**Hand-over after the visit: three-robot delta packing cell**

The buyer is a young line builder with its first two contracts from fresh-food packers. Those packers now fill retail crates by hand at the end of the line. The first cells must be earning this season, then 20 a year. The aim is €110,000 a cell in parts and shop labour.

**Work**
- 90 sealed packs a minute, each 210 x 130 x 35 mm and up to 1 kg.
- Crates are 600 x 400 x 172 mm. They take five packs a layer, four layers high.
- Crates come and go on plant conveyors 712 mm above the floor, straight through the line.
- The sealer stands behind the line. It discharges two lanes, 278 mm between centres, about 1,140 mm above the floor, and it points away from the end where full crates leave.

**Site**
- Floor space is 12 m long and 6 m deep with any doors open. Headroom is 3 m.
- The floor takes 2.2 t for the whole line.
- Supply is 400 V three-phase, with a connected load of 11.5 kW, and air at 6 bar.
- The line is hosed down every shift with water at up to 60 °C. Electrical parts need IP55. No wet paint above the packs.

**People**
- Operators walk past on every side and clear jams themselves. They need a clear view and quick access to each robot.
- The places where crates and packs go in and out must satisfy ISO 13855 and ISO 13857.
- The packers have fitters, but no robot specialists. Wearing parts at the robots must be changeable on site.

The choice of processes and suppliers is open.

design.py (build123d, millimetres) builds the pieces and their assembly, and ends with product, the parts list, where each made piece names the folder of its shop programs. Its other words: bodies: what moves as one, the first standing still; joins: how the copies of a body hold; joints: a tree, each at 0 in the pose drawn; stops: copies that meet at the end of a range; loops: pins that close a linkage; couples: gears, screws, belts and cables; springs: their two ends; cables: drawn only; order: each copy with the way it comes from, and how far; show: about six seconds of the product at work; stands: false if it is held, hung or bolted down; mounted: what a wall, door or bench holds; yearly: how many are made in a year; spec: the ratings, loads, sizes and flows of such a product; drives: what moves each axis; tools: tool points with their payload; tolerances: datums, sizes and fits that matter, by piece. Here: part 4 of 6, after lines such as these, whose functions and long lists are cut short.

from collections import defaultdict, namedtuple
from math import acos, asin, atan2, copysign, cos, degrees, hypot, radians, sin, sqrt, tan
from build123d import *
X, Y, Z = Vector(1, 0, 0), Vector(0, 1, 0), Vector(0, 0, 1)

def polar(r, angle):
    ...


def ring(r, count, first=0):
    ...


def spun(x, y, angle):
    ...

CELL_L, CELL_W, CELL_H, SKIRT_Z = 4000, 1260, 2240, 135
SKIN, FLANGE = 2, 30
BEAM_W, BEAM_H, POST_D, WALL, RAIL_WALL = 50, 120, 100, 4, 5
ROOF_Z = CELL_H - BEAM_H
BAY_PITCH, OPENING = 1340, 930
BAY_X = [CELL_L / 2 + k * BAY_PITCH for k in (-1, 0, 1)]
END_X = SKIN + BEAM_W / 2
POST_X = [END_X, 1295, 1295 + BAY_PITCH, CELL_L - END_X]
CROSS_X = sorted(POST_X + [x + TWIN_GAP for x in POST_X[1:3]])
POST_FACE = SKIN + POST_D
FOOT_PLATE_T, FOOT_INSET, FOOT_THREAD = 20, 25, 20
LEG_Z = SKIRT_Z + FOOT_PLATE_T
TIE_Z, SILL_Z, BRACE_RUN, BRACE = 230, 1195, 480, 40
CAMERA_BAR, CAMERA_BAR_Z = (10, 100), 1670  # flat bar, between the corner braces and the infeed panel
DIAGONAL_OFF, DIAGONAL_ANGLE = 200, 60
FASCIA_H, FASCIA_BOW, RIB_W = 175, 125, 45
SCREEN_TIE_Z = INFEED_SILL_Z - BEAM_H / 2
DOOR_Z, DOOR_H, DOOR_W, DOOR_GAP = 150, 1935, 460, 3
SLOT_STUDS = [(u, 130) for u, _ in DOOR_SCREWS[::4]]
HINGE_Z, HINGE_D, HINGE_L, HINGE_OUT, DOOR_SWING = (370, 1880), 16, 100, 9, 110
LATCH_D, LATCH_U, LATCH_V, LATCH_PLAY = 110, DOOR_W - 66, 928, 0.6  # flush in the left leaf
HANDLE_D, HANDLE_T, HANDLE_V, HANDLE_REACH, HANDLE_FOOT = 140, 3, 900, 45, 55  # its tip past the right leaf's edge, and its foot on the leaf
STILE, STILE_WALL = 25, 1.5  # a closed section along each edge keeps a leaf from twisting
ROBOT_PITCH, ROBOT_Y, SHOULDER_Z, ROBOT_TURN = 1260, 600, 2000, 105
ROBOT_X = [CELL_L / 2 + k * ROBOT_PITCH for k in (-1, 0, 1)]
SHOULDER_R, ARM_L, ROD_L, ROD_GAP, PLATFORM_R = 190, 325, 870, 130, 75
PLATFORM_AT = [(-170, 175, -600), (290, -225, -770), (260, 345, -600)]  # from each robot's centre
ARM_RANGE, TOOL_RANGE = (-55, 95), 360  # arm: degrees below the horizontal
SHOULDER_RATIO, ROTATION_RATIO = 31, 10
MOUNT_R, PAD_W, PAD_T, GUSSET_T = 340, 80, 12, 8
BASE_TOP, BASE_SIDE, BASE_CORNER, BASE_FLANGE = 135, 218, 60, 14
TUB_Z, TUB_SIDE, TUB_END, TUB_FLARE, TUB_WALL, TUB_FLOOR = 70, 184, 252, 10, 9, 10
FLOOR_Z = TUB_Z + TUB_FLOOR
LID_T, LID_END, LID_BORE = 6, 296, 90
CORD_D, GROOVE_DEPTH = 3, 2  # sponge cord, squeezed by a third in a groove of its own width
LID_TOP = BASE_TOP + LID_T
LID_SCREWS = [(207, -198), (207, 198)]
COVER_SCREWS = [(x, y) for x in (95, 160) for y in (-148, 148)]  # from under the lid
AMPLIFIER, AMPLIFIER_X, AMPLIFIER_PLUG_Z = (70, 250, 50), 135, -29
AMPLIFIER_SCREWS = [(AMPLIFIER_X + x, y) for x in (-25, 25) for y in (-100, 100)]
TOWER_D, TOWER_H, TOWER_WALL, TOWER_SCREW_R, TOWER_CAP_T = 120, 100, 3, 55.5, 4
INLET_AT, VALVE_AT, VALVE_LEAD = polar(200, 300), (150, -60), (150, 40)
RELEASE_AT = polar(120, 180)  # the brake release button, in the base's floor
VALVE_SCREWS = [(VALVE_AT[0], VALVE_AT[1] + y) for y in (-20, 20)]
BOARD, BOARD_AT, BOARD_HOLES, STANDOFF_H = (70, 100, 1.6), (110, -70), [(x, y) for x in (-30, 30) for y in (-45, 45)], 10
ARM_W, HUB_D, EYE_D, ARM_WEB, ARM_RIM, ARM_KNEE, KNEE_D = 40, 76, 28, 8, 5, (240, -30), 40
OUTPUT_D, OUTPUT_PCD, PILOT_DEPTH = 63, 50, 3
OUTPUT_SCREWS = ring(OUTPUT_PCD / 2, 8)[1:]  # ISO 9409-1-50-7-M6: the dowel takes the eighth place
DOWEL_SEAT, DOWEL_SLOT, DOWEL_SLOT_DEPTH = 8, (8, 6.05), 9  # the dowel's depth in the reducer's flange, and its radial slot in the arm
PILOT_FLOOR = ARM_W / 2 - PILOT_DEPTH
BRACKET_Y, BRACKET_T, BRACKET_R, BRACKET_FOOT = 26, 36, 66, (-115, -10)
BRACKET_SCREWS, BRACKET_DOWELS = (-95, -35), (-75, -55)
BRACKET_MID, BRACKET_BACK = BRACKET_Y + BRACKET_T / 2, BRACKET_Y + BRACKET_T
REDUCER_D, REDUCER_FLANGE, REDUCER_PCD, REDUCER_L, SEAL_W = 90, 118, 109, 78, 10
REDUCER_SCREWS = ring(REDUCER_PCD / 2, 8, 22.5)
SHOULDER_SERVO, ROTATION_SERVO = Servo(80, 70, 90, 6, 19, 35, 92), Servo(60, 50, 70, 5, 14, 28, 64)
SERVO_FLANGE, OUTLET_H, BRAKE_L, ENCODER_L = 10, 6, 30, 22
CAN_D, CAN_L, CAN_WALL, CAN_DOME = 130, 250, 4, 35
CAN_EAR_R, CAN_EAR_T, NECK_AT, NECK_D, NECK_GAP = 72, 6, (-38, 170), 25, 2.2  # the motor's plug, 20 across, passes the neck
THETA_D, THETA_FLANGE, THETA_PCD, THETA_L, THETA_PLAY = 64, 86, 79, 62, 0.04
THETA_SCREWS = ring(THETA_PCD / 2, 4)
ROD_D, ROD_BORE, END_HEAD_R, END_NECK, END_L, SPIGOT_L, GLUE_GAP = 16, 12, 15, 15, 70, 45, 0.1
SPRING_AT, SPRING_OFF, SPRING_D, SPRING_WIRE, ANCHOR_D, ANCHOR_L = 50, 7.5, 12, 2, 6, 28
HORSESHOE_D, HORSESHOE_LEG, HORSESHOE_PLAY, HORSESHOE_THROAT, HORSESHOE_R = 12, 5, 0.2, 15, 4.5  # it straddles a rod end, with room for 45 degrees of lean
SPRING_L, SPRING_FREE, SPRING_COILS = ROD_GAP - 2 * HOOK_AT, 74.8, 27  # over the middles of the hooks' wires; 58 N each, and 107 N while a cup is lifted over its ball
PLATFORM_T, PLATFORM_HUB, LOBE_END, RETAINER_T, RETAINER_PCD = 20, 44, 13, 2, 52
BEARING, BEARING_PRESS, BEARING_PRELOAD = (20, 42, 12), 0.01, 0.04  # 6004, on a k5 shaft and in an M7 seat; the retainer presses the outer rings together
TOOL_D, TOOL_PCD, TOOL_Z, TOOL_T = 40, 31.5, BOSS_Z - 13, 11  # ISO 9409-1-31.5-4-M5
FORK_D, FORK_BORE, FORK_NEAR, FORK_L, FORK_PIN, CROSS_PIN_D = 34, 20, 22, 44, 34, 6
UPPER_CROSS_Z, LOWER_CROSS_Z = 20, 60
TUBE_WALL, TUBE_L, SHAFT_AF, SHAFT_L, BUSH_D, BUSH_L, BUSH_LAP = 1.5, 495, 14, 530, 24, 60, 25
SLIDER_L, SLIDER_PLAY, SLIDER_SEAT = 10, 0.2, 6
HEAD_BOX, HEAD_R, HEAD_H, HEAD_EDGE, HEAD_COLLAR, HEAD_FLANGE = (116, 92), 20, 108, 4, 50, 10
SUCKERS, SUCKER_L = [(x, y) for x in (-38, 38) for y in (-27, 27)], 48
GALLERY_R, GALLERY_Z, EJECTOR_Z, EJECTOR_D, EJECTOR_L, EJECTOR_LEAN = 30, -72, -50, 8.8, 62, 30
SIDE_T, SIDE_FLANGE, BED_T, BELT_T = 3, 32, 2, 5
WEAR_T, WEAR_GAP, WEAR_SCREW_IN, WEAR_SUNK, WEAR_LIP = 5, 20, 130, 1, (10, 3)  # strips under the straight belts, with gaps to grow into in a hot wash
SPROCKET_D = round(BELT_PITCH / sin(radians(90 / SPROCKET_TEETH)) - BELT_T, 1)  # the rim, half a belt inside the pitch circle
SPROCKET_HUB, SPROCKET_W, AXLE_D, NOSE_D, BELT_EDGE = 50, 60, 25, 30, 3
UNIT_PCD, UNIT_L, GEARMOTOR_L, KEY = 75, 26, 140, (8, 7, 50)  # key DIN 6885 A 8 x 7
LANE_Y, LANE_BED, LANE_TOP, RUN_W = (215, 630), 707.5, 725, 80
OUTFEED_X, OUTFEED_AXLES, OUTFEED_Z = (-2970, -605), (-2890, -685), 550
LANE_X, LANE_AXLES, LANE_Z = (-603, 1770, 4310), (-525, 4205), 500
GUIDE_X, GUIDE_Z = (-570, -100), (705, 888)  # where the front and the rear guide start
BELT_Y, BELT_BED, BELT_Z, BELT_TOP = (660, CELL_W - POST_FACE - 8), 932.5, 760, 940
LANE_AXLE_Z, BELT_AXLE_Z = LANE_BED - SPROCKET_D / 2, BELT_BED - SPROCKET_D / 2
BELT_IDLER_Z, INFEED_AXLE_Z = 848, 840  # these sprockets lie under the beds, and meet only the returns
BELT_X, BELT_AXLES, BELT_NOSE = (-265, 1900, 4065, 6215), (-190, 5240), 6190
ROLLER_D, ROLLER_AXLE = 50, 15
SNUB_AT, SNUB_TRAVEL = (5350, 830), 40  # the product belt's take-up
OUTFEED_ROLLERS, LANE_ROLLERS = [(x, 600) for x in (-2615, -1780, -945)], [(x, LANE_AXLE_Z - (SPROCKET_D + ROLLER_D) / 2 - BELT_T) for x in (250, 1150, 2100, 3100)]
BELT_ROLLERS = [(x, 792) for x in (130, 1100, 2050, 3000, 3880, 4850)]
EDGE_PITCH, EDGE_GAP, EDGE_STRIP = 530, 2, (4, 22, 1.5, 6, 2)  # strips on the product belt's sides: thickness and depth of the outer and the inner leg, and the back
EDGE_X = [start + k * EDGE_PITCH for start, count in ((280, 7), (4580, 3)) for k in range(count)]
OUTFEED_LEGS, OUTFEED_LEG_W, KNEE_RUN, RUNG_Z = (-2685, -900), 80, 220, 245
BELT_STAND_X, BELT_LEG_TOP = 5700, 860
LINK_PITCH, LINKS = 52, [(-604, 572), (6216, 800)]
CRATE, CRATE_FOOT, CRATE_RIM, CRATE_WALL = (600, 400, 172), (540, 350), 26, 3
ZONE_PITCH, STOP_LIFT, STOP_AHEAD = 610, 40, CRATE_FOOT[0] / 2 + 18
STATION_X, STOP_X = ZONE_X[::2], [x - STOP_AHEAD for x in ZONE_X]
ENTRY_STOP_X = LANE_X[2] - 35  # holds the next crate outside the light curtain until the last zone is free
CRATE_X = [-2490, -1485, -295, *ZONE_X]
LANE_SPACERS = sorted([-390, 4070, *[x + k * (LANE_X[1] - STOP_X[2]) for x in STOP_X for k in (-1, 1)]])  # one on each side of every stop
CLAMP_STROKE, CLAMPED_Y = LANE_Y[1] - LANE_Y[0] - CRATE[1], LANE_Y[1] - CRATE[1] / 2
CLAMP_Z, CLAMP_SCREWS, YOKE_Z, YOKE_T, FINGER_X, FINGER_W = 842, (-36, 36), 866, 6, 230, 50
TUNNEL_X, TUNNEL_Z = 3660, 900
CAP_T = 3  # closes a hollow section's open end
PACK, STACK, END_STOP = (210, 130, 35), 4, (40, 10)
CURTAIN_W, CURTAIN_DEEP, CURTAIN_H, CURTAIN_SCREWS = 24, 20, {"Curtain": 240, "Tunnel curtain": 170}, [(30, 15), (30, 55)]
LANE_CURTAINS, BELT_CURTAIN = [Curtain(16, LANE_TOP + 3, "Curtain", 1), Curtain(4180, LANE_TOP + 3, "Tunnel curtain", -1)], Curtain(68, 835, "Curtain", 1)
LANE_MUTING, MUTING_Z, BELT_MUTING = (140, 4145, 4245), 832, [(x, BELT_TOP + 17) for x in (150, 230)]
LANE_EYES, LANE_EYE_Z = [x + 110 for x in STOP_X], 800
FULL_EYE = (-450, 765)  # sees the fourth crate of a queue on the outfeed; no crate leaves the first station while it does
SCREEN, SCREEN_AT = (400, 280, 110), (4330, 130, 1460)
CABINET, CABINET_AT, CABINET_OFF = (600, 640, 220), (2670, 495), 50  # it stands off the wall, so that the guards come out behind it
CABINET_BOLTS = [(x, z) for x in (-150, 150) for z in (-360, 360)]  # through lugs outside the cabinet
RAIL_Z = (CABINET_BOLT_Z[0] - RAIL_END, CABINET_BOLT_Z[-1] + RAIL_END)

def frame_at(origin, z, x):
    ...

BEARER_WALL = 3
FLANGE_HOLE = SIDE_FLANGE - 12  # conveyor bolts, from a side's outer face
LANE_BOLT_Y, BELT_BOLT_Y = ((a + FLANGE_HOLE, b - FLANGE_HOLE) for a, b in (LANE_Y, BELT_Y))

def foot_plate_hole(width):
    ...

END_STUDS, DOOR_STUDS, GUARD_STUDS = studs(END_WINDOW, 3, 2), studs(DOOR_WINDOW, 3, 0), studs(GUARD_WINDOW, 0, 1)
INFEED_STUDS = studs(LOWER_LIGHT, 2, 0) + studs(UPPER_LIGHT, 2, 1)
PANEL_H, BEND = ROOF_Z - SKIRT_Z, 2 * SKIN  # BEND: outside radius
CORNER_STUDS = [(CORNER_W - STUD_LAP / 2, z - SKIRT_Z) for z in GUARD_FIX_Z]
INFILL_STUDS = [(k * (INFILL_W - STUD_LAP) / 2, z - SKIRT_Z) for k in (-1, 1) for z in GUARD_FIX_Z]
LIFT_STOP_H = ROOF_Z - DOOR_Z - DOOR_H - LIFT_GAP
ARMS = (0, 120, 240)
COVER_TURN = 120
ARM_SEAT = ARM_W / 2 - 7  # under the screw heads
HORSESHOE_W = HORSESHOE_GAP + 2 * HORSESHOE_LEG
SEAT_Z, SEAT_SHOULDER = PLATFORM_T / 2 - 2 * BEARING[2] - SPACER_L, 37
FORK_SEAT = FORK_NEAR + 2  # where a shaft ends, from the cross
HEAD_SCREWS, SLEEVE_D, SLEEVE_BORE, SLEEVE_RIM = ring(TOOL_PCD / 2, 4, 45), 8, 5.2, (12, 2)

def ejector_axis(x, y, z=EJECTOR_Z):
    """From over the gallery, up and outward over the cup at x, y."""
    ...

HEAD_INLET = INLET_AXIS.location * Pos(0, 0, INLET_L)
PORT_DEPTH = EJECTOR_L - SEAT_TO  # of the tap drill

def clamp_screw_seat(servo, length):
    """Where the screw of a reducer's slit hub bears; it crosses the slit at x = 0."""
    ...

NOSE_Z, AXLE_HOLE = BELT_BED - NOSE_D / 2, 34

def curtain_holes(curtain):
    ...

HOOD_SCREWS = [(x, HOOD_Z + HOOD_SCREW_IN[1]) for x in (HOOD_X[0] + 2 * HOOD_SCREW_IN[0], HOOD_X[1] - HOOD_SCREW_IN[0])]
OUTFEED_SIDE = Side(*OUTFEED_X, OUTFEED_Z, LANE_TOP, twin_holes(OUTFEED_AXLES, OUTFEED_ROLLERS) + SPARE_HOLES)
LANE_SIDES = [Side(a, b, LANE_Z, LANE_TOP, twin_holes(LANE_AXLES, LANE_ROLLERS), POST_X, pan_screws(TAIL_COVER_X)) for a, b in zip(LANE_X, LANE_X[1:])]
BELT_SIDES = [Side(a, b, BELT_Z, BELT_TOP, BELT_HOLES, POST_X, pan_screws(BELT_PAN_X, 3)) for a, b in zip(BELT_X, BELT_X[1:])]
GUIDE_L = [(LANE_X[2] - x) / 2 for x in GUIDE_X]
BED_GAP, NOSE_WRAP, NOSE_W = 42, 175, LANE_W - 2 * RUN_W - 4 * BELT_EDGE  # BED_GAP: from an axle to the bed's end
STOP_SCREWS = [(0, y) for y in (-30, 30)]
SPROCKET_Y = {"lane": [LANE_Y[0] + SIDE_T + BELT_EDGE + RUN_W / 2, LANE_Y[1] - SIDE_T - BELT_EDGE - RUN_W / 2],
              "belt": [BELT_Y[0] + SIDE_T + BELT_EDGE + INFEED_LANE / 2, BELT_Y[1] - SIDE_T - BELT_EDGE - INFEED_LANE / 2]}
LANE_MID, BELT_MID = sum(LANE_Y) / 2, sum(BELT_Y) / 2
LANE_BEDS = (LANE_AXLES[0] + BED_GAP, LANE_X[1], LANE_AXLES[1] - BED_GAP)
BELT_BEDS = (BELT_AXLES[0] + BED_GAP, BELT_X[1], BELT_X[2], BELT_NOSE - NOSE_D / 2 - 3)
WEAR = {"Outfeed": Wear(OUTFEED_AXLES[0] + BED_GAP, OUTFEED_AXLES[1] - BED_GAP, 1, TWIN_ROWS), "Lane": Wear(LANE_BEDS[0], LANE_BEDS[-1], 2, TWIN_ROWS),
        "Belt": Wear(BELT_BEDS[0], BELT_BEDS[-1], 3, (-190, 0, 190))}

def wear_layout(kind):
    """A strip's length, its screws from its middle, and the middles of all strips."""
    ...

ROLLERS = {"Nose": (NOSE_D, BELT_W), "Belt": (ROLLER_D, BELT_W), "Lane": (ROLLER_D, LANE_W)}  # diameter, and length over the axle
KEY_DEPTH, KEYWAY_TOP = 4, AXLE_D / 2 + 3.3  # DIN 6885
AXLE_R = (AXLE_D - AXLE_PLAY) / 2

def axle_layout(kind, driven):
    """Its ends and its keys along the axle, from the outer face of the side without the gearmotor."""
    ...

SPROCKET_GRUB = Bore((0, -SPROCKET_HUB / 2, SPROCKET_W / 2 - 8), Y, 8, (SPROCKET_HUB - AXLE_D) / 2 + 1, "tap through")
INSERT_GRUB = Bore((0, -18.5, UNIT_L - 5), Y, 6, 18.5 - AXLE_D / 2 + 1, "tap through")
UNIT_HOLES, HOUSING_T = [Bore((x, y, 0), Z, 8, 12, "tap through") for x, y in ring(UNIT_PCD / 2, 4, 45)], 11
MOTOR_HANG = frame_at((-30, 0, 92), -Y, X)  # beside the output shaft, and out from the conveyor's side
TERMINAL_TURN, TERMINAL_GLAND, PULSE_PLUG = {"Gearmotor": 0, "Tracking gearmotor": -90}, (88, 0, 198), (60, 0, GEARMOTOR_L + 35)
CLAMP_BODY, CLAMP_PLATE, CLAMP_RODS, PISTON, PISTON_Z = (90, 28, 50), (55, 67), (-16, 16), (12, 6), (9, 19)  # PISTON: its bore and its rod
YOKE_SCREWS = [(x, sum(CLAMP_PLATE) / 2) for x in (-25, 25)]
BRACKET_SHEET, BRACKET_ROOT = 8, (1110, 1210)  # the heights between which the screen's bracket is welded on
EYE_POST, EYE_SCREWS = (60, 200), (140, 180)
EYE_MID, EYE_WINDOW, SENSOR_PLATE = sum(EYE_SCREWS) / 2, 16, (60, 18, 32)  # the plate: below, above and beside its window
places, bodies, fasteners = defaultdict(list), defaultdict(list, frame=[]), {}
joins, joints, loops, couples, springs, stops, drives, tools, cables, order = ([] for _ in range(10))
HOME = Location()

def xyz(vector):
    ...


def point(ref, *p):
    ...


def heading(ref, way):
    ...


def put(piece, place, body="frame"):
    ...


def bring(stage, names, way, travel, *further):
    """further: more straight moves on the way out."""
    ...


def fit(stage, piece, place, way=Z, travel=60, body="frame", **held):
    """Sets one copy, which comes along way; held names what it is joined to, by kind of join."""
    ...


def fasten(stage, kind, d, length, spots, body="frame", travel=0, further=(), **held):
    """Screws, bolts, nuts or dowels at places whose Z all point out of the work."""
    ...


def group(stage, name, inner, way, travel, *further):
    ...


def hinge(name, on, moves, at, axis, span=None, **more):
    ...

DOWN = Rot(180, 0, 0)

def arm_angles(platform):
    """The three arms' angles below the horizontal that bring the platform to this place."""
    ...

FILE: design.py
def servo_drive(stage, tag, kind, ref, length, servo, output_body, output_turn, ratio, screws):
    """A reducer with its motor, both along ref's Z; screws: size, length, places and seat of the reducer's own. Gives the housing, the output, the stator and the rotor."""
    gear, rotor_body, axis = {"Shoulder": "Reducer", "Rotation": "Rotation"}[kind], f"{tag} rotor", heading(ref, Z)
    housing, output, sun = put(f"{gear} housing", ref), put(f"{gear} output", ref * output_turn, output_body), put(f"{gear} input", ref, rotor_body)
    bring(stage, [housing, output, sun], axis, 80)
    fasten(stage, "Cap screw", *screws[:2], [ref * Pos(x, y, screws[3]) for x, y in screws[2]])
    flange = ref * Pos(0, 0, length)
    stator, rotor = put(f"{kind} stator", flange), put(f"{kind} rotor", flange, rotor_body)
    brake = [put("Shoulder brake", flange * Pos(0, 0, servo.length))] if kind == "Shoulder" else []
    encoder = put(f"{kind} encoder", flange * Pos(0, 0, servo.length + BRAKE_L * len(brake)))
    bring(stage, [stator, rotor, *brake, encoder], axis, 60)
    fasten(stage, "Cap screw", 4, 14, [ref * frame_at(clamp_screw_seat(servo, length), X, Z)], rotor_body, travel=60)
    joins.append([sun, rotor, "clamp"])
    fasten(stage, "Cap screw", servo.screw, 20 if brake else 18, [flange * Pos(x, y, SERVO_FLANGE) for x, y in ring(servo.pcd / 2, 4, 45)])
    hinge(f"{tag} rotor", "frame", rotor_body, ref.position, axis)
    couples.append({"follows": f"{tag} rotor", "drive": tag, "ratio": ratio, "between": [sun, output], "unit": True})
    return housing, output, stator, rotor


def shoulder(stage, tag, ref, angle, base):
    """One arm's drive and the arm; ref has X outward and Y along the shoulder's axis."""
    axis, body, inner = heading(ref, Y), f"{tag} arm", []
    along = ref * frame_at((SHOULDER_R, 0, 0), Y, X)
    swing, back = along * Rot(0, 0, angle), along * Pos(0, 0, BRACKET_BACK)
    bracket = fit(inner, "Drive bracket", along * Pos(0, 0, BRACKET_Y))
    fasten(inner, "Dowel", 6, 18, [ref * Pos(SHOULDER_R + x, BRACKET_MID, TUB_Z - 10) for x in BRACKET_DOWELS], press=bracket)
    hinge(tag, "frame", body, along.position, axis, [end - angle for end in ARM_RANGE])
    _, output, stator, rotor = servo_drive(inner, tag, "Shoulder", back * Rot(0, 0, 45), REDUCER_L, SHOULDER_SERVO, body, Rot(0, 0, angle - 45), SHOULDER_RATIO, (5, 18, REDUCER_SCREWS, 7))
    fit(inner, "Shaft seal", along * Pos(0, 0, BRACKET_Y), -axis, 30, press=bracket)
    fit(inner, "Can seal", back * Pos(0, 0, -GROOVE_DEPTH), axis, CAN_L)
    can = fit(inner, "Motor can", back, axis, CAN_L + 10)
    fit(inner, "Neck seal", ref * Pos(SHOULDER_R + NECK_AT[0], NECK_AT[1], TUB_Z - NECK_GAP), Z, 10, glue=can)
    fasten(inner, "Cap screw", 5, 18, [back * Pos(x, y, CAN_EAR_T) for x, y in ring(CAN_EAR_R, 2)])
    # the dowel (h8) slides in and is bonded with anaerobic retaining compound, so that no press bears on the reducer's bearings
    fasten(inner, "Dowel", 6, 16, [swing * Pos(OUTPUT_PCD / 2, 0, PILOT_FLOOR + DOWEL_SEAT) * DOWN], body, glue=output)
    arm_stage = []
    fit(arm_stage, "Upper arm", swing, body=body)
    for side, turn in ((1, HOME), (-1, DOWN)):
        fit(arm_stage, "Ball stud", swing * Pos(ARM_L, 0, side * ARM_W / 2) * turn, axis * side, 25, body)
    group(inner, f"{tag} arm", arm_stage, -axis, 30)
    fasten(inner, "Cap screw", 6, 40, [swing * Pos(x, y, -ARM_SEAT) * DOWN for x, y in OUTPUT_SCREWS], body)
    group(stage, f"{tag} drive", inner, -Z, 400)
    fasten(stage, "Cap screw", 8, 25, [ref * Pos(SHOULDER_R + x, BRACKET_MID, FLOOR_Z) for x in BRACKET_SCREWS])
    # 750 W at 3000 rpm gives 2.4 N m rated and 7.2 peak, through 31:1 at 94 %
    drives.append({"joint": tag, "by": [stator, rotor], "rated": 70, "peak": 200, "speed": 580, "brake": True})
    return swing


def forearm(stage, tag, arm_body, platform_body, elbow, wrist, across, closes):
    """Two rods from the elbow's balls to the platform's, pulled together at each end by two springs between two horseshoes."""
    way = (wrist - elbow).normalized()
    inward = (across - way * across.dot(way)).normalized()
    pins, horseshoes = way.cross(inward), defaultdict(list)
    for side, letter in ((-1, "a"), (1, "b")):
        body, inner = f"{tag} rod {letter}", []
        top, bottom = elbow + across * (side * ROD_GAP / 2), wrist + across * (side * ROD_GAP / 2)
        rod = fit(inner, "Rod", frame_at(top + way * END_L, way, inward), body=body)
        for level, ball, run in (("upper", top, way), ("lower", bottom, -way)):
            ref = frame_at(ball, run, inward * -side)
            end = fit(inner, "Rod end", ref, -run, 40, body, glue=rod)
            fit(inner, "Ball cup", ref * frame_at((0, 0, 0), X, Z), inward * -side, 25, body, press=end)
            pin = ref * frame_at((0, 0, SPRING_AT), Y, X)
            horseshoes[level].append(fit(inner, "Spring horseshoe", frame_at(pin.position, heading(pin, Z), across * -side), across * -side, 25, f"{tag} {level} springs"))
            fit(inner, "Spring anchor", pin, heading(ref, Y), 50, body, press=end)
        group(stage, body, inner, inward * side, 25)
        joints.append({"name": f"{tag} elbow {letter}", "type": "ball", "on": arm_body, "moves": body, "at": xyz(top), "axis": xyz(way)})
        if closes or side > 0:
            loops.append({"between": [body, platform_body], "type": "ball", "at": xyz(bottom), "axis": xyz(way)})
        else:
            joints.append({"name": f"{tag} wrist", "type": "ball", "on": body, "moves": platform_body, "at": xyz(bottom), "axis": xyz(way)})
    # The anchors stay as far apart as the balls, so the springs keep their length and swivel as one link with their horseshoes
    for level, middle in (("upper", elbow + way * SPRING_AT), ("lower", wrist - way * SPRING_AT)):
        body = f"{tag} {level} springs"
        hinge(body, f"{tag} rod a", body, middle - across * (ROD_GAP / 2), pins)
        eye = middle + across * (ROD_GAP / 2) + pins * ((HORSESHOE_W - HORSESHOE_LEG) / 2)
        loops.append({"between": [body, f"{tag} rod b"], "at": xyz(eye), "axis": xyz(pins)})
        for off in (-SPRING_OFF, SPRING_OFF):
            a, b = (middle + pins * off + across * (k * SPRING_L / 2) for k in (-1, 1))
            spring = fit(stage, "Rod spring", frame_at(a, across, pins.cross(across)), pins * (off / SPRING_OFF), 20, body)
            springs.append({"copy": spring, "from": [body, xyz(a)], "to": [body, xyz(b)]})


Robot = namedtuple("Robot", "tag ref tip face arm wrist")  # arm and wrist: those of the limb that carries the air hose

def robot(number):
    """Builds one robot aside, and gives its steps and its places."""
    tag, stage = f"R{number + 1}", []
    ref = Pos(ROBOT_X[number], ROBOT_Y, SHOULDER_Z) * Rot(0, 0, ROBOT_TURN)
    platform = Pos(ref.position + Vector(*PLATFORM_AT[number])) * Rot(0, 0, ROBOT_TURN)
    tool = Pos(platform.position)
    base = fit(stage, "Base", ref)
    swings = [shoulder(stage, f"{tag} shoulder {k + 1}", ref * Rot(0, 0, arm), angle, base) for k, (arm, angle) in enumerate(zip(ARMS, arm_angles(PLATFORM_AT[number])))]

    # rotation drive: 400 W at 3000 rpm gives 1.27 N m rated and 3.8 peak, through 10:1 at 95 %
    upper, lower = point(ref, 0, 0, UPPER_CROSS_Z), point(platform, 0, 0, LOWER_CROSS_Z)
    down = (lower - upper).normalized()
    swivel = X.cross(down).normalized()
    turn, hub, tube_body, shaft_body, plate_body, tool_body = (f"{tag} {n}" for n in ("rotation", "drive fork", "tube", "shaft", "platform", "tool"))
    hinge(turn, "frame", hub, upper, Z, (-TOOL_RANGE, TOOL_RANGE), after={f"{tag} shoulder {k + 1}": 0 for k in range(len(ARMS))})  # the shoulders' servos hold the platform meanwhile
    seat = ref * Pos(0, 0, FLOOR_Z)
    _, output, stator, rotor = servo_drive(stage, turn, "Rotation", seat * Rot(0, 0, -90), THETA_L, ROTATION_SERVO, hub, Rot(0, 0, 90 - ROBOT_TURN), ROTATION_RATIO, (4, 14, THETA_SCREWS, 6))
    drives.append({"joint": turn, "by": [stator, rotor], "rated": 12, "peak": 35, "speed": 1800})

    # electrics and covers
    board = seat * Pos(*BOARD_AT, STANDOFF_H)
    bring(stage, [put("Standoff", board * Pos(x, y, -STANDOFF_H)) for x, y in BOARD_HOLES], Z, 70)
    fit(stage, "Brake board", board, Z, 70)
    fasten(stage, "Cap screw", 3, 6, [board * Pos(x, y, BOARD[2]) for x, y in BOARD_HOLES])
    lid, cover = ref * Pos(0, 0, LID_TOP), ref * Rot(0, 0, COVER_TURN) * Pos(0, 0, LID_TOP)
    fit(stage, "Lid seal", ref * Pos(0, 0, BASE_TOP - GROOVE_DEPTH), Z, 110)
    inner = []
    lid_name = fit(inner, "Lid", ref * Pos(0, 0, BASE_TOP))
    fit(inner, "Grommet", lid * Pos(*VALVE_LEAD), Z, 15, press=lid_name)
    plate_stage = []
    fit(plate_stage, "Amplifier cover", cover)
    fit(plate_stage, "Cover seal", cover * Pos(0, 0, GROOVE_DEPTH - CORD_D), -Z, 10)
    group(inner, f"{tag} cover", plate_stage, Z, 20)
    fasten(inner, "Cap screw", 5, 16, [cover * Pos(x, y, -LID_T) * DOWN for x, y in COVER_SCREWS])
    fit(inner, "Amplifier", cover, -Z, 20)
    fasten(inner, "Cap screw", 4, 60, [cover * Pos(x, y, -AMPLIFIER[2]) * DOWN for x, y in AMPLIFIER_SCREWS])
    group(stage, f"{tag} lid", inner, Z, 150)
    fasten(stage, "Button screw", 5, 16, [lid * Pos(*spun(x, y, a)) for a in ARMS for x, y in LID_SCREWS])
    inner = []
    fit(inner, "Tower", lid)
    for z, way in ((GROOVE_DEPTH - CORD_D, -Z), (TOWER_H - TOWER_CAP_T - GROOVE_DEPTH, Z)):
        fit(inner, "Tower seal", lid * Pos(0, 0, z), way, 10)
    group(stage, f"{tag} tower", inner, Z, 110)
    fit(stage, "Tower cap", lid * Pos(0, 0, TOWER_H - TOWER_CAP_T), Z, 20)
    fasten(stage, "Cap screw", 5, TOWER_H + 10, [lid * Pos(x, y, TOWER_H) for x, y in ring(TOWER_SCREW_R, 2)])
    fit(stage, "Inlet socket", lid * Pos(*INLET_AT), Z, 40)
    fit(stage, "Air valve", lid * Pos(*VALVE_AT), Z, 40)
    fasten(stage, "Cap screw", 4, 30, [lid * Pos(x, y, 24) for x, y in VALVE_SCREWS])

    fit(stage, "Release button", ref * Pos(*RELEASE_AT, TUB_Z), -Z, 40)

    # rotation shaft: the hexagon with its slider goes through the bush before the tube is bonded in
    inner, sleeve, stem = [], frame_at(upper, down, swivel), frame_at(lower, -down, swivel)
    fit(inner, "Telescope shaft", stem * Pos(0, 0, FORK_SEAT), body=shaft_body)
    slider = fit(inner, "Telescope slider", stem * Pos(0, 0, FORK_SEAT + SHAFT_L), -down, 15, shaft_body)
    fasten(inner, "Button screw", 5, 16, [stem * Pos(0, 0, FORK_SEAT + SHAFT_L + SLIDER_SEAT)], shaft_body)
    bush = fit(inner, "Telescope bush", sleeve * Pos(0, 0, FORK_SEAT + TUBE_L - BUSH_LAP), down, SHAFT_L, tube_body)
    fit(inner, "Telescope tube", sleeve * Pos(0, 0, FORK_SEAT), -down, SHAFT_L, tube_body, glue=bush)
    forks = [put("Cardan fork", Pos(upper), hub), put("Cardan cross", frame_at(upper, X.cross(swivel), X), f"{tag} upper cross"), put("Cardan fork", sleeve, tube_body)]
    bring(inner, forks, -down, 30)
    fasten(inner, "Dowel", CROSS_PIN_D, 32, [sleeve * frame_at((-16, 0, FORK_PIN), X, Z)], tube_body, press=forks[2])
    group(stage, f"{tag} telescope", inner, -Z, 30)
    fasten(stage, "Dowel", CROSS_PIN_D, 32, [frame_at(upper + Vector(-16, 0, FORK_PIN), X, Z)], hub, press=forks[0])

    # platform with its spindle and the lower cardan joint
    inner = []
    plate_name = fit(inner, "Platform", platform, body=plate_body)
    for arm in ARMS:
        for side in (1, -1):
            spot = platform * Rot(0, 0, arm) * frame_at((PLATFORM_R, side * ARM_W / 2, 0), Y * side, Z)
            fit(inner, "Ball stud", spot, heading(spot, Z), 20, plate_body)
    rings = [(put("Bearing outer", platform * Pos(0, 0, z), plate_body), put("Bearing inner", platform * Pos(0, 0, z), tool_body)) for z in (SEAT_Z, PLATFORM_T / 2 - BEARING[2])]
    bring(inner, rings[0], Z, 40)
    fit(inner, "Spindle spacer", tool * Pos(0, 0, SEAT_Z + BEARING[2]), Z, 30, tool_body)
    bring(inner, rings[1], Z, 30)
    joins.extend([pair[0], plate_name, "press"] for pair in rings)
    fit(inner, "Bearing retainer", platform * Pos(0, 0, PLATFORM_T / 2), Z, 20, plate_body)
    fasten(inner, "Cap screw", 3, 8, [platform * Pos(x, y, PLATFORM_T / 2 + RETAINER_T) for x, y in ring(RETAINER_PCD / 2, 3, 60)], plate_body)
    spindle = fit(inner, "Spindle", tool, -Z, 75, tool_body, press=[pair[1] for pair in rings])
    fit(inner, "Spindle spacer", tool * Pos(0, 0, PLATFORM_T / 2), Z, 40, tool_body)
    fasten(inner, "Dowel", 5, 14, [tool * Pos(TOOL_PCD / 2, 0, TOOL_Z + 9) * DOWN], tool_body, press=spindle)
    forks = [put("Cardan fork", Pos(lower) * DOWN, tool_body), put("Cardan cross", frame_at(lower, X.cross(swivel), X), f"{tag} lower cross"), put("Cardan hex fork", stem, shaft_body)]
    bring(inner, forks, Z, 30)
    fasten(inner, "Dowel", CROSS_PIN_D, 32, [frame_at(lower + Vector(-16, 0, -FORK_PIN), X, Z)], tool_body, press=forks[0])
    group(stage, f"{tag} platform", inner, down, 30)
    fasten(stage, "Dowel", CROSS_PIN_D, 32, [stem * frame_at((0, -16, FORK_PIN), Y, Z)], shaft_body, press=forks[2])
    for k, (arm, swing) in enumerate(zip(ARMS, swings)):
        forearm(stage, f"{tag} forearm {k + 1}", f"{tag} shoulder {k + 1} arm", plate_body, point(swing, ARM_L, 0, 0), point(platform, *polar(PLATFORM_R, arm), 0), heading(swing, Z), k > 0)
    hinge(f"{tag} upper cardan a", hub, f"{tag} upper cross", upper, X)
    hinge(f"{tag} upper cardan b", f"{tag} upper cross", tube_body, upper, swivel)
    length = (lower - upper).length
    stroke = [round(2 * FORK_SEAT + SHAFT_L + extra - length, 2) for extra in (SLIDER_L + 14, TUBE_L)]
    joints.append({"name": f"{tag} telescope", "type": "slide", "on": tube_body, "moves": shaft_body, "at": xyz(upper + down * (FORK_SEAT + TUBE_L)), "axis": xyz(down), "range": stroke})
    stops.append({"joint": f"{tag} telescope", "at": stroke[1], "between": [slider, bush]})
    hinge(f"{tag} spindle", plate_body, tool_body, platform.position, Z)
    hinge(f"{tag} lower cardan", tool_body, f"{tag} lower cross", lower, X)
    loops.extend({"between": [shaft_body, f"{tag} lower cross"], "at": xyz(lower + swivel * ear), "axis": xyz(swivel)} for ear in (-13, 13))

    # vacuum head
    inner, face = [], tool * Pos(0, 0, TOOL_Z)
    head = fit(inner, "Vacuum head", face, body=tool_body)
    for x, y in SUCKERS:
        fit(inner, "Ejector", face * ejector_axis(x, y).location, ejector_axis(x, y).z_dir, EJECTOR_L, tool_body)
        fit(inner, "Suction cup", face * Pos(x, y, -HEAD_H), -Z, 20, tool_body, press=head)
    fit(inner, "Air fitting", face * HEAD_INLET, heading(HEAD_INLET, Z), PORT_DEPTH, tool_body)
    for x, y in HEAD_SCREWS:
        fit(inner, "Head sleeve", face * Pos(x, y) * DOWN, -Z, HEAD_H + 20, tool_body, glue=head)
    group(stage, f"{tag} head", inner, -Z, 30)
    fasten(stage, "Cap screw", 5, 20, [face * Pos(x, y, -HEAD_FLANGE - SLEEVE_RIM[1]) * DOWN for x, y in HEAD_SCREWS], tool_body, travel=HEAD_H + 20)
    tip = face * Pos(0, 0, -HEAD_H - SUCKER_L)
    tools.append({"on": head, "at": xyz(tip.position), "payload_kg": 2.5})
    return stage, Robot(tag, ref, tip, face, swings[0], point(platform, PLATFORM_R, 0, 0))


# ---------------------------------------------------------------- frame
def weld(stage, piece, place, way, *to, travel=150):
    """TIG welded to what it touches."""
    return fit(stage, piece, place, way, travel, weld=to)


def clinch(stage, spots, host, body="frame"):
    """Presses studs in from behind; spots: on the sheet, with Z out of it. Gives them back."""
    names = [put("Clinch stud", spot, body) for spot in spots]
    bring(stage, names, heading(spots[0], -Z), 25)
    joins.extend([name, host, "press"] for name in names)
    return spots


def nut_down(stage, spots, thickness, body="frame"):
    bring(stage, [put("Flange nut", spot * Pos(0, 0, thickness), body) for spot in spots], heading(spots[0], Z), 15)


def press_nuts(stage, spots, host):
    """Presses clinch nuts in; spots: on the sheet, with Z out of it."""
    names = [put("Clinch nut", spot) for spot in spots]
    bring(stage, names, heading(spots[0], Z), 15)
    joins.extend([name, host, "press"] for name in names)


def across(x, y, z):
    """A bar that runs toward +y."""
    return frame_at((x, y, z), Z, Y)


def upright(x, y, z, wide=Y):
    """A bar that runs up, with its width along wide."""
    return frame_at((x, y, z), Z.cross(wide), Z)


def brace_at(foot, toward):
    """A brace at 45 degrees, from an upright face to a level one."""
    run, side = (toward + Z).normalized(), (Z - toward).normalized()
    return frame_at(foot, run.cross(side), run)


foot_spots = []


def shoe(stage, leg, x, y, way, width=POST_D):
    """Closes a leg's foot with its tapped plate, whose hole lies toward -way."""
    place = frame_at(Vector(x, y, SKIRT_Z), Z, way) * Pos(-width / 2, -BEAM_W / 2)
    weld(stage, "Foot plate" if width == POST_D else "Small foot plate", place, -Z, leg, travel=30)
    hole = point(place, *foot_plate_hole(width).at)
    foot_spots.append((hole.X, hole.Y))


def feet(stage):
    """Screws a foot with its lock nut into each plate that has none yet."""
    fasten(stage, "Nut", FOOT_THREAD, 0, [Pos(x, y, SKIRT_Z) * DOWN for x, y in foot_spots])
    bring(stage, [put("Levelling foot", Pos(x, y, 0) * Rot(0, 0, 90)) for x, y in foot_spots], -Z, 90)
    foot_spots.clear()


BEAM_Z = ROOF_Z + BEAM_H / 2
front_rail = fit(order, "Front rail", Pos(SKIN, BEAM_W / 2, BEAM_Z))
members = {}
for x in CROSS_X:
    members[x] = weld(order, {POST_X[1]: "Air member", POST_X[2]: "Beacon member"}.get(x, "Cross member"), across(x, BEAM_W, BEAM_Z), Z, front_rail)
rear_rail = weld(order, "Rear rail", Pos(SKIN, CELL_W - BEAM_W / 2, BEAM_Z), Y, *members.values())
diagonals = {}
for number, side, piece in ((0, -1, "Long"), (1, -1, "Middle"), (1, 1, "Middle"), (2, -1, "Short"), (2, 1, "Long")):
    x = ROBOT_X[number]
    nearest = min((c for c in CROSS_X if side * (c - x) > 0), key=lambda c: abs(c - x))
    run = Vector(side * cos(radians(DIAGONAL_ANGLE)), -sin(radians(DIAGONAL_ANGLE)))
    diagonals[number, side] = weld(order, f"{piece} diagonal", frame_at((x + side * DIAGONAL_OFF, CELL_W - BEAM_W, BEAM_Z), Z * -side, run), Z, rear_rail, members[nearest])
pad_spots = []
for number, x in enumerate(ROBOT_X):
    right = ("Short", DIAGONAL_ANGLE / 2, diagonals[number, 1]) if (number, 1) in diagonals else ("Long", 0, members[POST_X[1]])
    for ear, (piece, turn, carrier) in zip((60, 180, 300), (("Short", 180 - DIAGONAL_ANGLE / 2, diagonals[number, -1]), ("Front", -90, front_rail), right)):
        spot = Pos(x, ROBOT_Y, SHOULDER_Z + BASE_TOP) * Pos(*polar(MOUNT_R, ROBOT_TURN + ear)) * Rot(0, 0, turn)
        pad_name = weld(order, f"{piece} pad", spot, Z, carrier)
        weld(order, f"{piece} gusset", spot * frame_at((0, GUSSET_T / 2, PAD_T), -Y, X), Z, carrier, pad_name)
        pad_spots.append(spot)
posts = {}
for x in POST_X:
    for y, rail, inward in ((SKIN + POST_D / 2, front_rail, Y), (CELL_W - SKIN - POST_D / 2, rear_rail, -Y)):
        posts[x, rail] = weld(order, "Button post" if (x, rail) == (END_X, front_rail) else "Post", upright(x, y, LEG_Z), -Z, rail, members[x])
        shoe(order, posts[x, rail], x, y, inward)
    pair = posts[x, front_rail], posts[x, rear_rail]
    weld(order, "Tie", across(x, POST_FACE, TIE_Z), X, *pair)
    bearer = weld(order, "Lane bearer", across(x, POST_FACE, LANE_Z - BEAM_W / 2), X, *pair)
    riser = weld(order, "Riser", upright(x, BELT_Y[0] + 2 * BEAM_W, LANE_Z), X, bearer)
    bearer = weld(order, "Belt bearer", across(x, BELT_Y[0], BELT_Z - BEAM_W / 2), X, riser, pair[1])
    weld(order, "Square cap", frame_at((x, BELT_Y[0], BELT_Z - BEAM_W / 2), -Y, X), -Y, bearer, travel=30)
for x, inward in ((POST_X[0], X), (POST_X[-1], -X)):
    pair, plane = (posts[x, front_rail], posts[x, rear_rail]), x + inward.X * (BEAM_W - BRACE) / 2
    for y, toward, leg in ((POST_FACE, Y, pair[0]), (CELL_W - POST_FACE, -Y, pair[1])):
        weld(order, "Corner brace", brace_at((plane, y, ROOF_Z - BRACE_RUN), toward), -inward, leg, members[x])
    weld(order, "Corner brace", brace_at((x + inward.X * BEAM_W / 2, CELL_W - FLANGE - SKIN - BRACE / 2, ROOF_Z - BRACE_RUN), inward), Y, pair[1], rear_rail)
weld(order, "Sill", across(END_X, POST_FACE, SILL_Z - BRACE / 2), X, posts[END_X, front_rail], posts[END_X, rear_rail])
camera_bar = weld(order, "Camera bar", across(CELL_L - SKIN - CAMERA_BAR[0] / 2, POST_FACE, CAMERA_BAR_Z), X, *pair)
screen_tie = weld(order, "Screen tie", across(POST_X[-1], POST_FACE, SCREEN_TIE_Z), -X, *pair)  # the infeed end's sill; it backs the panel where the screen hangs

# ---------------------------------------------------------------- fixed guards, stitch welded
end_panels, end_studs = [], []
for piece, x, post_x, out, spots in (("Outfeed panel", 0, POST_X[0], -X, END_STUDS), ("Infeed panel", CELL_L - SKIN, POST_X[-1], X, INFEED_STUDS)):
    stage = []
    panel = fit(stage, piece, frame_at((x, 0, 0), X, Y))
    end_studs.append(clinch(stage, [frame_at((x + SKIN * (out.X > 0), y, z), out, Y) for y, z in spots], panel))
    group(order, piece.lower(), stage, out, 150)
    joins.extend([panel, other, "weld"] for other in (posts[post_x, front_rail], posts[post_x, rear_rail], members[post_x], *[screen_tie, camera_bar] * (out == X)))
    bow = frame_at((x + SKIN * (out.X > 0), CELL_W / 2, CELL_H), Z, -out)
    rib = weld(order, "Fascia rib", bow * Pos(0, 0, -SKIN), Z, panel)
    weld(order, "Fascia", bow * Pos(0, 0, -FASCIA_H), out, rib)
    end_panels.append(panel)
jambs = {}


def rear_panel(piece, post_x, place, spots):
    """Its studs for the guards are pressed in before it is welded on."""
    stage = []
    jambs[post_x, rear_rail] = panel = fit(stage, piece, place)
    clinch(stage, [frame_at((p.X, CELL_W, p.Z), Y, X) for p in (point(place, *spot) for spot in spots)], panel)
    group(order, f"rear panel at {post_x:.0f}", stage, Y, 60)
    joins.append([panel, posts[post_x, rear_rail], "weld"])


for piece, x, z, post_x, run in (("Left corner panel", SKIN, ROOF_Z, POST_X[0], X), ("Corner panel", CELL_L - SKIN, SKIRT_Z, POST_X[-1], -X)):
    jambs[post_x, front_rail] = weld(order, piece, frame_at((x, 0, z), Y, run), -Y, posts[post_x, front_rail])
    rear_panel("Rear corner panel", post_x, frame_at((x, CELL_W - SKIN * (run == -X), SKIRT_Z), run.cross(Z), run), CORNER_STUDS)
for piece, x, post_x in zip(("Rear infill panel", "Cabinet panel"), BAY_X, POST_X[1:3]):
    jambs[post_x, front_rail] = weld(order, "Infill panel", frame_at((x + BAY_PITCH / 2, 0, SKIRT_Z), Y, -X), -Y, posts[post_x, front_rail])
    rear_panel(piece, post_x, frame_at((x + BAY_PITCH / 2, CELL_W, SKIRT_Z), -Y, X), INFILL_STUDS)
# The folded panels' heads are welded to the roof rails, so that they brace the roof along the cell; the rear corners have their braces
joins.extend([panel, rail, "weld"] for (post_x, rail), panel in jambs.items() if rail == front_rail or post_x in POST_X[1:3])
weld(order, "Screen bracket", frame_at((CELL_L, SCREEN_AT[1] + SCREEN[2], SCREEN_AT[2]), Y, X), X, end_panels[1])
for x in sorted({x for x, _ in CABINET_BOLTS}):
    foot, head = (Pos(CABINET_AT[0] + x, CELL_W + CABINET_OFF / 2, CABINET_AT[1] + z) for z in RAIL_Z)
    rail = weld(order, "Cabinet rail", upright(*foot.position, X), Y, jambs[POST_X[2], rear_rail])
    weld(order, "Square cap", head, Z, rail, travel=30)  # its foot stays open, to drain

# door leaves, with their stiles and hinges welded on
leaves = []
for bay, x in enumerate(BAY_X):
    for word, hand, post_x in (("Left", -1, POST_X[bay]), ("Right", 1, POST_X[bay + 1])):
        body, stage = f"bay {bay + 1} {word.lower()} door", []
        edge = x + hand * OPENING / 2
        pivots = [Pos(edge - hand * DOOR_GAP / 2, -HINGE_OUT, z) for z in HINGE_Z]
        ref = frame_at((edge - hand * DOOR_GAP, 0, DOOR_Z), Y, -X)
        pins = [weld(order, f"{word} hinge pin", pivot, -Y, jambs[post_x, front_rail], travel=40) for pivot in pivots]
        leaf = fit(stage, f"{word} door", ref, body=body)
        spots = clinch(stage, [ref * Pos(hand * u, v, SKIN) for u, v in DOOR_STUDS + SLOT_STUDS], leaf, body)
        sockets = [fit(stage, f"{word} hinge socket", pivot, -Y, 40, body, weld=leaf) for pivot in pivots]
        for u in (SKIN + STILE / 2, DOOR_W - SKIN - STILE / 2):  # to the face and to three flanges, which close the frame
            fit(stage, "Door stile", ref * frame_at((hand * u, BEND, SKIN + STILE / 2), Z, Y), Y, 40, body, weld=leaf)
        if hand > 0:
            fit(stage, "Door handle", frame_at(point(ref, DOOR_W, HANDLE_V), -Y, X), -Y, 20, body, weld=leaf)
        else:
            fit(stage, "Latch plate", frame_at(point(ref, -LATCH_U, LATCH_V, 2 * SKIN), -Y, X), Y, 40, body, weld=leaf)
        weld(order, "Lift stop", Pos(edge - hand * DOOR_W / 2, FLANGE / 2, ROOF_Z - LIFT_STOP_H), -Z, front_rail, travel=40)
        leaves.append((bay, hand, body, stage, ref, spots, pins, sockets, pivots[0].position))
feet(order)

# ---------------------------------------------------------------- the robots are jacked up under their pads
robots = []
for number in range(3):
    stage, found = robot(number)
    robots.append(found)
    group(order, f"robot {number + 1}", stage, -Z, 600)
fasten(order, "Bolt", 16, 45, [spot * Pos(0, 0, PAD_T) for spot in pad_spots])
for spot in pad_spots:
    fasten(order, "Nut", 16, 0, [spot * Pos(0, 0, -BASE_FLANGE) * DOWN], travel=22, further=[heading(spot, X) * 130])


# ---------------------------------------------------------------- conveyors
def sides(stage, names, sections, ys):
    """Both sides of a conveyor, each butt welded from its sections."""
    rows = []
    for word, y, inward in (("front", ys[0], Y), ("rear", ys[1], -Y)):
        row = []
        for name, side in zip(names, sections):
            row.append(weld(stage, name.format(word), frame_at((side.x0, y, side.z0), inward, X), -inward, *row[-1:]))
        if side.pan:
            press_nuts(stage, [Pos(x, y + inward.Y * FLANGE_HOLE, side.z0 + SIDE_T) for x in side.pan], row[-1])
        rows.append(row)
    return rows


def section_at(rows, sections, x):
    return [row[k] for row in rows for k, side in enumerate(sections) if side.x0 <= x <= side.x1]


def deck(stage, rows, sections, piece, xs, beds, ys, top):
    """Spacers between the sides, and the beds on them, welded to the sides along both edges, a wear strip's thickness under top; gives the last bed."""
    level, plates = top - WEAR_T, []
    spacers = {x: weld(stage, piece, across(x, ys[0] + SIDE_T, level - BED_T - BRACE / 2), Z, *section_at(rows, sections, x)) for x in xs}
    for name, a, b in beds:
        plates.append(weld(stage, name, Pos(a, sum(ys) / 2, level - BED_T), Z, *[s for x, s in spacers.items() if a - 1 < x < b + 1], *section_at(rows, sections, (a + b) / 2)))
    return plates[-1]


def lay_strips(stage, kind, ys, top):
    """Wear strips go onto the beds when all welding is done. The nut under a slot is only run up, on threadlocker, so that the strip can slide."""
    _, screw, middles = wear_layout(kind)
    seats = [Pos(x, sum(ys) / 2 + y, top - WEAR_T) * Rot(0, 0, 180 * (y > 0)) for x, y in middles]
    spots = [seat * Pos(k * screw, 0) for seat in seats for k in (-1, 1)]
    bring(stage, [put(f"{kind} wear strip", seat) for seat in seats], Z, 10, X * (WEAR[kind].x1 - WEAR[kind].x0 + 200))
    fasten(stage, "Countersunk screw", 5, 16, [spot * Pos(0, 0, WEAR_T - WEAR_SUNK) for spot in spots])
    nut_down(stage, [spot * DOWN for spot in spots], BED_T)


def running_axle(stage, name, kind, x, ys, z, lift, motor=None, motor_side=1):
    """An axle with its sprockets, bearings and, if it drives, its gearmotor; gives the sprockets."""
    out, mid = Y * motor_side, sum(ys) / 2
    far, near = (Vector(x, y, z) for y in ys[::motor_side])
    shift = mid - (LANE_MID if kind == "lane" else BELT_MID)
    wheels = [frame_at((x, y + shift, z), Y, -X) for y in SPROCKET_Y[kind]]
    sprockets = [put("Sprocket", wheel, name) for wheel in wheels]
    bring(stage, sprockets, lift, 160)
    inner, shaft = [], frame_at(far, Z, out)
    fit(inner, f"{kind.title()} {'drive' if motor else 'idler'} axle", shaft, body=name)
    if motor:
        bring(inner, [put("Key", shaft * Pos(along, 0, AXLE_D / 2 - KEY_DEPTH), name) for along in axle_layout(kind, True)[2]], Z, 15)
        group(stage, name, inner, out, 700)
    else:
        stage.append({**inner[0], "from": xyz(out), "travel": 600})
    for spot, way, unit_kind in ((far, -out, None), (near, out, motor)):
        seat = frame_at(spot, way, Z.cross(way))
        parts = [put(unit_kind, seat), put("Hollow shaft", seat, name)] if unit_kind else [put("Flange housing", seat), put("Flange insert", seat, name)]
        bring(stage, parts, way, GEARMOTOR_L if unit_kind else 45)
        for hole in UNIT_HOLES if unit_kind else UNIT_HOLES[::2]:
            aside = heading(seat, X) * copysign(SPROCKET_D / 2, hole.at[0])
            if not unit_kind:
                fasten(stage, "Bolt", 8, 25, [seat * Pos(*hole.at[:2], HOUSING_T)])
            fasten(stage, *(("Bolt", 8, 14) if unit_kind else ("Nut", 8, 0)), [seat * Pos(*hole.at[:2], -SIDE_T) * DOWN], travel=14, further=[aside, way * -100])
        if unit_kind:
            # 0.37 kW at 1400 rpm through 25:1 at 70 %: 56 rpm, which is 25 m/min at the belt
            drives.append({"joint": name, "by": parts, "rated": 44, "peak": 80, "speed": 336})
            gearmotors[name] = seat, seat * MOTOR_HANG * Rot(0, 0, TERMINAL_TURN[motor]) * Pos(*TERMINAL_GLAND)
        else:
            fasten(stage, "Set screw", 6, 6, [seat * frame_at((0, -AXLE_R - 6, INSERT_GRUB.at[2]), -Y, X)], name)
    fasten(stage, "Set screw", 8, 12, [wheel * frame_at((0, -AXLE_R - 12, SPROCKET_GRUB.at[2]), -Y, X) for wheel in wheels], name)
    hinge(name, "frame", name, (x, mid, z), -Y)
    return sprockets


def thread_belts(stage, piece, spots):
    """Belts are threaded round their sprockets and spliced; chains are pinned shut."""
    names = [put(piece, spot) for spot in spots]
    stage.extend({"put": [name], "in_place": "threaded"} for name in names)
    return names


rollers = defaultdict(list)


def hang_roller(stage, conveyor, kind, start, span, way, travel, sense=-1):
    """Bolted between the sides, from start along span. sense: 1 if it lies inside the belt's loop, and 0 if its axis is square to the drive's."""
    name, seat = f"{conveyor} roller {len(rollers[conveyor]) + 1}", frame_at(start, span, Z)
    parts = [put(f"{kind} roller axle", seat), put(f"{kind} roller", seat, name)]
    bring(stage, parts, way, travel)
    for end in (seat * Pos(0, 0, -SIDE_T) * DOWN, seat * Pos(0, 0, ROLLERS[kind][1] + SIDE_T)):
        fasten(stage, "Bolt", 8, 20, [end])
    hinge(name, "frame", name, point(seat, 0, 0, ROLLERS[kind][1] / 2), -span)
    rollers[conveyor].append((name, parts[1], sense))


def cross_roller(stage, conveyor, kind, x, z, ys, way, travel, sense=-1):
    hang_roller(stage, conveyor, kind, (x, ys[0] + SIDE_T, z), Y, way, travel, sense)


def bolt_down(stage, ys, top):
    spots = [(x, y) for x in POST_X for y in ys]
    fasten(stage, "Cap screw", 8, 16, [Pos(x, y, top - BEARER_WALL) * DOWN for x, y in spots], travel=BEAM_W + 20)
    for y, inward in zip(ys, (Y, -Y)):
        fasten(stage, "Nut", 8, 0, [Pos(x, y, top + SIDE_T) for x in POST_X], travel=14, further=[inward * 40, X * BEAM_W, Z * -100])


def link(stage, x, z, ys):
    for y, out in zip(ys, (-Y, Y)):
        seat = frame_at((x, y, z), out, X)
        fit(stage, "Link plate", seat, out, 10)
        fasten(stage, "Bolt", 8, 16, [seat * Pos(k * LINK_PITCH / 2, 0, SIDE_T) for k in (-1, 1)])
        fasten(stage, "Nut", 8, 0, [seat * Pos(k * LINK_PITCH / 2, 0, -SIDE_T) * DOWN for k in (-1, 1)], travel=150)


def belt_run(name, drive, idler, belts):
    couples.extend({"follows": f"{name} idler", "drive": name, "between": [follower, driver], "belt": band} for driver, follower, band in zip(drive, idler, belts))
    for k, (joint, shell, sense) in enumerate(rollers[name]):
        if sense:
            couples.append({"follows": joint, "drive": name, "between": [shell, drive[k % len(belts)]], "belt": belts[k % len(belts)], **({"crossed": True} if sense < 0 else {})})


def hang_curtain(curtain, ys, way, *further):
    """An emitter outside the front side, and its receiver outside the rear one."""
    for word, y, out in (("emitter", ys[0], -Y), ("receiver", ys[1], Y)):
        bring(order, [put(f"{curtain.kind} {word}", frame_at((curtain.x, y, curtain.z), out, Z.cross(out)))], way, CURTAIN_H[curtain.kind], *further)
        fasten(order, "Button screw", 4, 12, [frame_at((x, y - out.Y * SIDE_T, z), -out, X) for x, z, _ in curtain_holes(curtain)], travel=60)


def hang_sensor(piece, window, way, travel):
    """window: on the sheet's outer face, with Z out of it."""
    seat = window * Pos(0, -EYE_MID)
    fit(order, piece, seat, way, travel)
    fasten(order, "Button screw", 4, 10, [seat * Pos(0, y, -SIDE_T) * DOWN for y in EYE_SCREWS])


def hang_pan(piece, span, side, ys, t, *further):
    """Under a conveyor's flanges."""
    bring(order, [put(piece, Pos(span[0], sum(ys) / 2, side.z0 - t))], -Z, 220, *further)
    fasten(order, "Button screw", 5, 10, [Pos(x, y, side.z0 - t) * DOWN for x in side.pan for y in (ys[0] + FLANGE_HOLE, ys[1] - FLANGE_HOLE)])


gearmotors = {}

# crate lane
stage = []
rows = sides(stage, ["Lane {} head", "Lane {} tail"], LANE_SIDES, LANE_Y)
deck(stage, rows, LANE_SIDES, "Lane spacer", LANE_SPACERS, zip(("Lane head bed", "Lane tail bed"), LANE_BEDS, LANE_BEDS[1:]), LANE_Y, LANE_BED)
GUIDE_Y, tails = (LANE_Y[0] - SIDE_T, LANE_Y[1] + SIDE_T), []  # the guides' outer faces

for word, row, x, length, y, out in zip(("Front", "Rear"), rows, GUIDE_X, GUIDE_L, (LANE_Y[0], GUIDE_Y[1]), (-Y, Y)):
    for k, (side, kind) in enumerate(zip(row, ("crate", "tail"))):
        guide = weld(stage, f"{word} {kind} guide", frame_at((x + k * length, y, GUIDE_Z[0]), -Y, X), out, side)
        if (word, kind) == ("Front", "crate"):
            weld(stage, "Guide strip", frame_at((x, GUIDE_Y[0], GUIDE_Z[0]), -Y, X), out, guide)
    tails.append(guide)
full_eye = frame_at((FULL_EYE[0], LANE_Y[1], FULL_EYE[1]), Y, Z)
weld(stage, "Sensor plate", full_eye, Y, rows[1][0])
weld(stage, "Tunnel roof", Pos(TUNNEL_X, LANE_MID, TUNNEL_Z), Z, *tails)
lay_strips(stage, "Lane", LANE_Y, LANE_BED)
opened = {}  # the stops and clamps, as they stand while a crate runs in
for k, x in enumerate([*STOP_X, ENTRY_STOP_X]):
    name, seat = f"crate stop {k + 1}", Pos(x, LANE_MID, LANE_BED - WEAR_T - BED_T)
    parts = [put("Stop cylinder", seat), put("Stop rod", seat, name)]
    bring(stage, parts, -Z, 280)
    fasten(stage, "Button screw", 6, 12, [seat * Pos(dx, dy, BED_T) for dx, dy in STOP_SCREWS])
    joints.append({"name": name, "type": "slide", "on": "frame", "moves": name, "at": xyz(seat.position), "axis": xyz(Z), "range": [-STOP_LIFT, 0]})
    drives.append({"joint": name, "by": parts, "rated": 680, "peak": 750, "speed": 200})  # a piston of 40 at 6 bar
    stops.extend({"joint": name, "at": end, "between": parts} for end in (-STOP_LIFT, 0))
    opened[parts[1]] = xyz(Z * -STOP_LIFT)
for x, z in reversed(LANE_ROLLERS):
    cross_roller(stage, "crate lane", "Lane", x, z, LANE_Y, -X, x - LANE_X[0] + ROLLER_D)
group(order, "crate lane frame", stage, X, 4800)
bolt_down(order, LANE_BOLT_Y, LANE_Z)
drive = running_axle(order, "crate lane", "lane", LANE_AXLES[0], LANE_Y, LANE_AXLE_Z, -X, "Gearmotor", -1)
idler = running_axle(order, "crate lane idler", "lane", LANE_AXLES[1], LANE_Y, LANE_AXLE_Z, X, motor_side=-1)
lane_belts = thread_belts(order, "Lane belt", [frame_at((LANE_AXLES[0], y, LANE_AXLE_Z), -Y, X) for y in SPROCKET_Y["lane"]])
belt_run("crate lane", drive, idler, lane_belts)
for x in LANE_EYES:
    hang_sensor("Photo eye", frame_at((x, GUIDE_Y[0], LANE_EYE_Z), -Y, X), -Y, 20)
hang_sensor("Photo eye", full_eye * Pos(0, 0, SIDE_T), Y, 20)
for k, x in enumerate(STATION_X):
    name, seat, top = f"crate clamp {k + 1}", frame_at((x, GUIDE_Y[0], CLAMP_Z), -Y, X), Pos(x, GUIDE_Y[0], YOKE_Z)
    parts = [put("Clamp cylinder", seat), put("Clamp rod", seat, name)]
    bring(order, parts, -Y, 30)
    fasten(order, "Button screw", 5, 12, [seat * Pos(u, 0, -SIDE_T) * DOWN for u in CLAMP_SCREWS])
    yoke = fit(order, "Clamp yoke", top, -Y, 30, name)
    fasten(order, "Button screw", 5, 16, [top * Pos(u, -v, YOKE_T) for u, v in YOKE_SCREWS], name)
    joints.append({"name": name, "type": "slide", "on": "frame", "moves": name, "at": xyz(point(seat, 0, 0, CLAMP_BODY[2])), "axis": xyz(-Y), "range": [0, CLAMP_STROKE]})
    drives.append({"joint": name, "by": parts, "rated": 90, "peak": 100, "speed": 200})  # two pistons of 12, on the side of their rods, at 6 bar
    stops.extend([{"joint": name, "at": 0, "between": [yoke, f"Crate-{CRATE_X.index(x) + 1}"]}, {"joint": name, "at": CLAMP_STROKE, "between": parts}])
    opened.update({copy: xyz(Y * -CLAMP_STROKE) for copy in bodies[name]})

# product belt
stage = []
rows = sides(stage, ["Belt {} head", "Belt {} middle", "Belt {} tail"], BELT_SIDES, BELT_Y)
for row, y, inward in zip(rows, BELT_Y, (Y, -Y)):
    press_nuts(stage, [frame_at((x, y + inward.Y * SIDE_T, z), inward, X) for x, z in HOOD_SCREWS], row[-1])
reject_eyes = [frame_at((x, BELT_Y[1], z), Y, Z) for x, z in BELT_MUTING]
for window in reject_eyes:
    weld(stage, "Sensor plate", window, Y, rows[1][0])
deck(stage, rows, BELT_SIDES, "Belt spacer", (-60, 900, BELT_X[1], 3000, BELT_X[2], 5080, BELT_STAND_X), zip(("Belt head bed", "Belt middle bed", "Belt tail bed"), BELT_BEDS, BELT_BEDS[1:]), BELT_Y, BELT_BED)
legs = []
for row, y, out in zip(rows, (BELT_Y[0] - BEAM_W / 2, BELT_Y[1] + BEAM_W / 2), (-Y, Y)):
    legs.append(weld(stage, "Belt leg", upright(BELT_STAND_X, y, LEG_Z, X), out, row[-1]))
    shoe(stage, legs[-1], BELT_STAND_X, y, X)
    weld(stage, "Belt leg cap", Pos(BELT_STAND_X, y, BELT_LEG_TOP), Z, legs[-1])
weld(stage, "Belt rung", across(BELT_STAND_X, BELT_Y[0], 285), X, *legs)
eye = frame_at((BELT_STAND_X, BELT_Y[0] - BEAM_W - BRACKET_SHEET, BELT_LEG_TOP - 50), Y, -X)
weld(stage, "Eye post", eye, -Y, legs[0])
lay_strips(stage, "Belt", BELT_Y, BELT_BED)
feet(stage)
for x, z in reversed(BELT_ROLLERS):
    cross_roller(stage, "product belt", "Belt", x, z, BELT_Y, -X, x - BELT_X[0] + ROLLER_D)
group(order, "product belt frame", stage, X, 4400)
bolt_down(order, BELT_BOLT_Y, BELT_Z)
hang_curtain(LANE_CURTAINS[0], GUIDE_Y, X, Z * 250)
hang_curtain(LANE_CURTAINS[1], GUIDE_Y, Z)
hang_curtain(BELT_CURTAIN, BELT_Y, Z)
for x in LANE_MUTING:
    for y, out in zip(GUIDE_Y, (-Y, Y)):
        hang_sensor("Muting sensor", frame_at((x, y, MUTING_Z), out, Z.cross(out)), Z, 150)
for window in reject_eyes:
    hang_sensor("Muting sensor", window * Pos(0, 0, SIDE_T), Z, 40)
drive = running_axle(order, "product belt", "belt", BELT_AXLES[0], BELT_Y, BELT_AXLE_Z, -X, "Tracking gearmotor")
idler = running_axle(order, "product belt idler", "belt", BELT_AXLES[1], BELT_Y, BELT_IDLER_Z, -Z)
cross_roller(order, "product belt", "Belt", *SNUB_AT, BELT_Y, X, BELT_X[-1] - SNUB_AT[0] + ROLLER_D)
cross_roller(order, "product belt", "Nose", BELT_NOSE, NOSE_Z, BELT_Y, Z, 60, 1)
product_belt, = thread_belts(order, "Product belt", [frame_at((BELT_AXLES[0], BELT_MID, BELT_AXLE_Z), -Y, X)])
belt_run("product belt", drive, idler, [product_belt] * len(drive))
for row, y, out in zip(rows, BELT_Y, (-Y, Y)):
    strips = [put("Edge strip", frame_at((x + (EDGE_PITCH - EDGE_GAP) * (out == -Y), y, BELT_TOP), out.cross(Z), out)) for x in EDGE_X]
    bring(order, strips, Z, 30)
    joins.extend([strip, row[sum(x + EDGE_PITCH / 2 > end for end in BELT_X[1:])], "clamp"] for strip, x in zip(strips, EDGE_X))
fit(order, "Photo eye", eye * Pos(0, 0, BRACKET_SHEET), Z, 70)
fasten(order, "Button screw", 4, 16, [eye * Pos(0, y, 0) * DOWN for y in EYE_SCREWS])

# outfeed
stage = []
rows = sides(stage, ["Outfeed {} side"], [OUTFEED_SIDE], LANE_Y)
outfeed_bed = deck(stage, rows, [OUTFEED_SIDE], "Lane spacer", (-2660, -2100, -1470, -900), [("Outfeed bed", *OUTFEED_AXLES)], LANE_Y, LANE_BED)
weld(stage, "Outfeed nose", frame_at((OUTFEED_AXLES[0], LANE_MID + NOSE_W / 2, LANE_AXLE_Z), -Y, X), -X, outfeed_bed)
weld(stage, "End stop", frame_at((CRATE_X[0] - CRATE_FOOT[0] / 2 - END_STOP[0] / 2 - 5, LANE_Y[0], LANE_TOP + END_STOP[1] / 2), Y, X), Z, rows[0][0], rows[1][0])
for x, toward in zip(OUTFEED_LEGS, (X, -X)):
    legs = []
    for row, y, inward in zip(rows, LANE_Y, (1, -1)):
        cap = weld(stage, "Outfeed leg cap", Pos(x, y + inward * BEAM_W / 2, OUTFEED_Z - CAP_T), -Z, row[0])
        legs.append(weld(stage, "Outfeed leg", upright(x, y + inward * BEAM_W / 2, LEG_Z, X), -Z, cap))
        shoe(stage, legs[-1], x, y + inward * BEAM_W / 2, X, OUTFEED_LEG_W)
        weld(stage, "Knee brace", brace_at((x + toward.X * OUTFEED_LEG_W / 2, y + inward * 20, OUTFEED_Z - KNEE_RUN), toward), Y * -inward, legs[-1], row[0])
    weld(stage, "Outfeed rung", across(x, LANE_Y[0] + BEAM_W, RUNG_Z), -toward, *legs)
lay_strips(stage, "Outfeed", LANE_Y, LANE_BED)
feet(stage)
for x, z in OUTFEED_ROLLERS:
    cross_roller(stage, "outfeed", "Lane", x, z, LANE_Y, X, OUTFEED_X[1] - x + ROLLER_D)
drive = running_axle(stage, "outfeed", "lane", OUTFEED_AXLES[0], LANE_Y, LANE_AXLE_Z, -X, "Gearmotor", -1)
idler = running_axle(stage, "outfeed idler", "lane", OUTFEED_AXLES[1], LANE_Y, LANE_AXLE_Z, X, motor_side=-1)
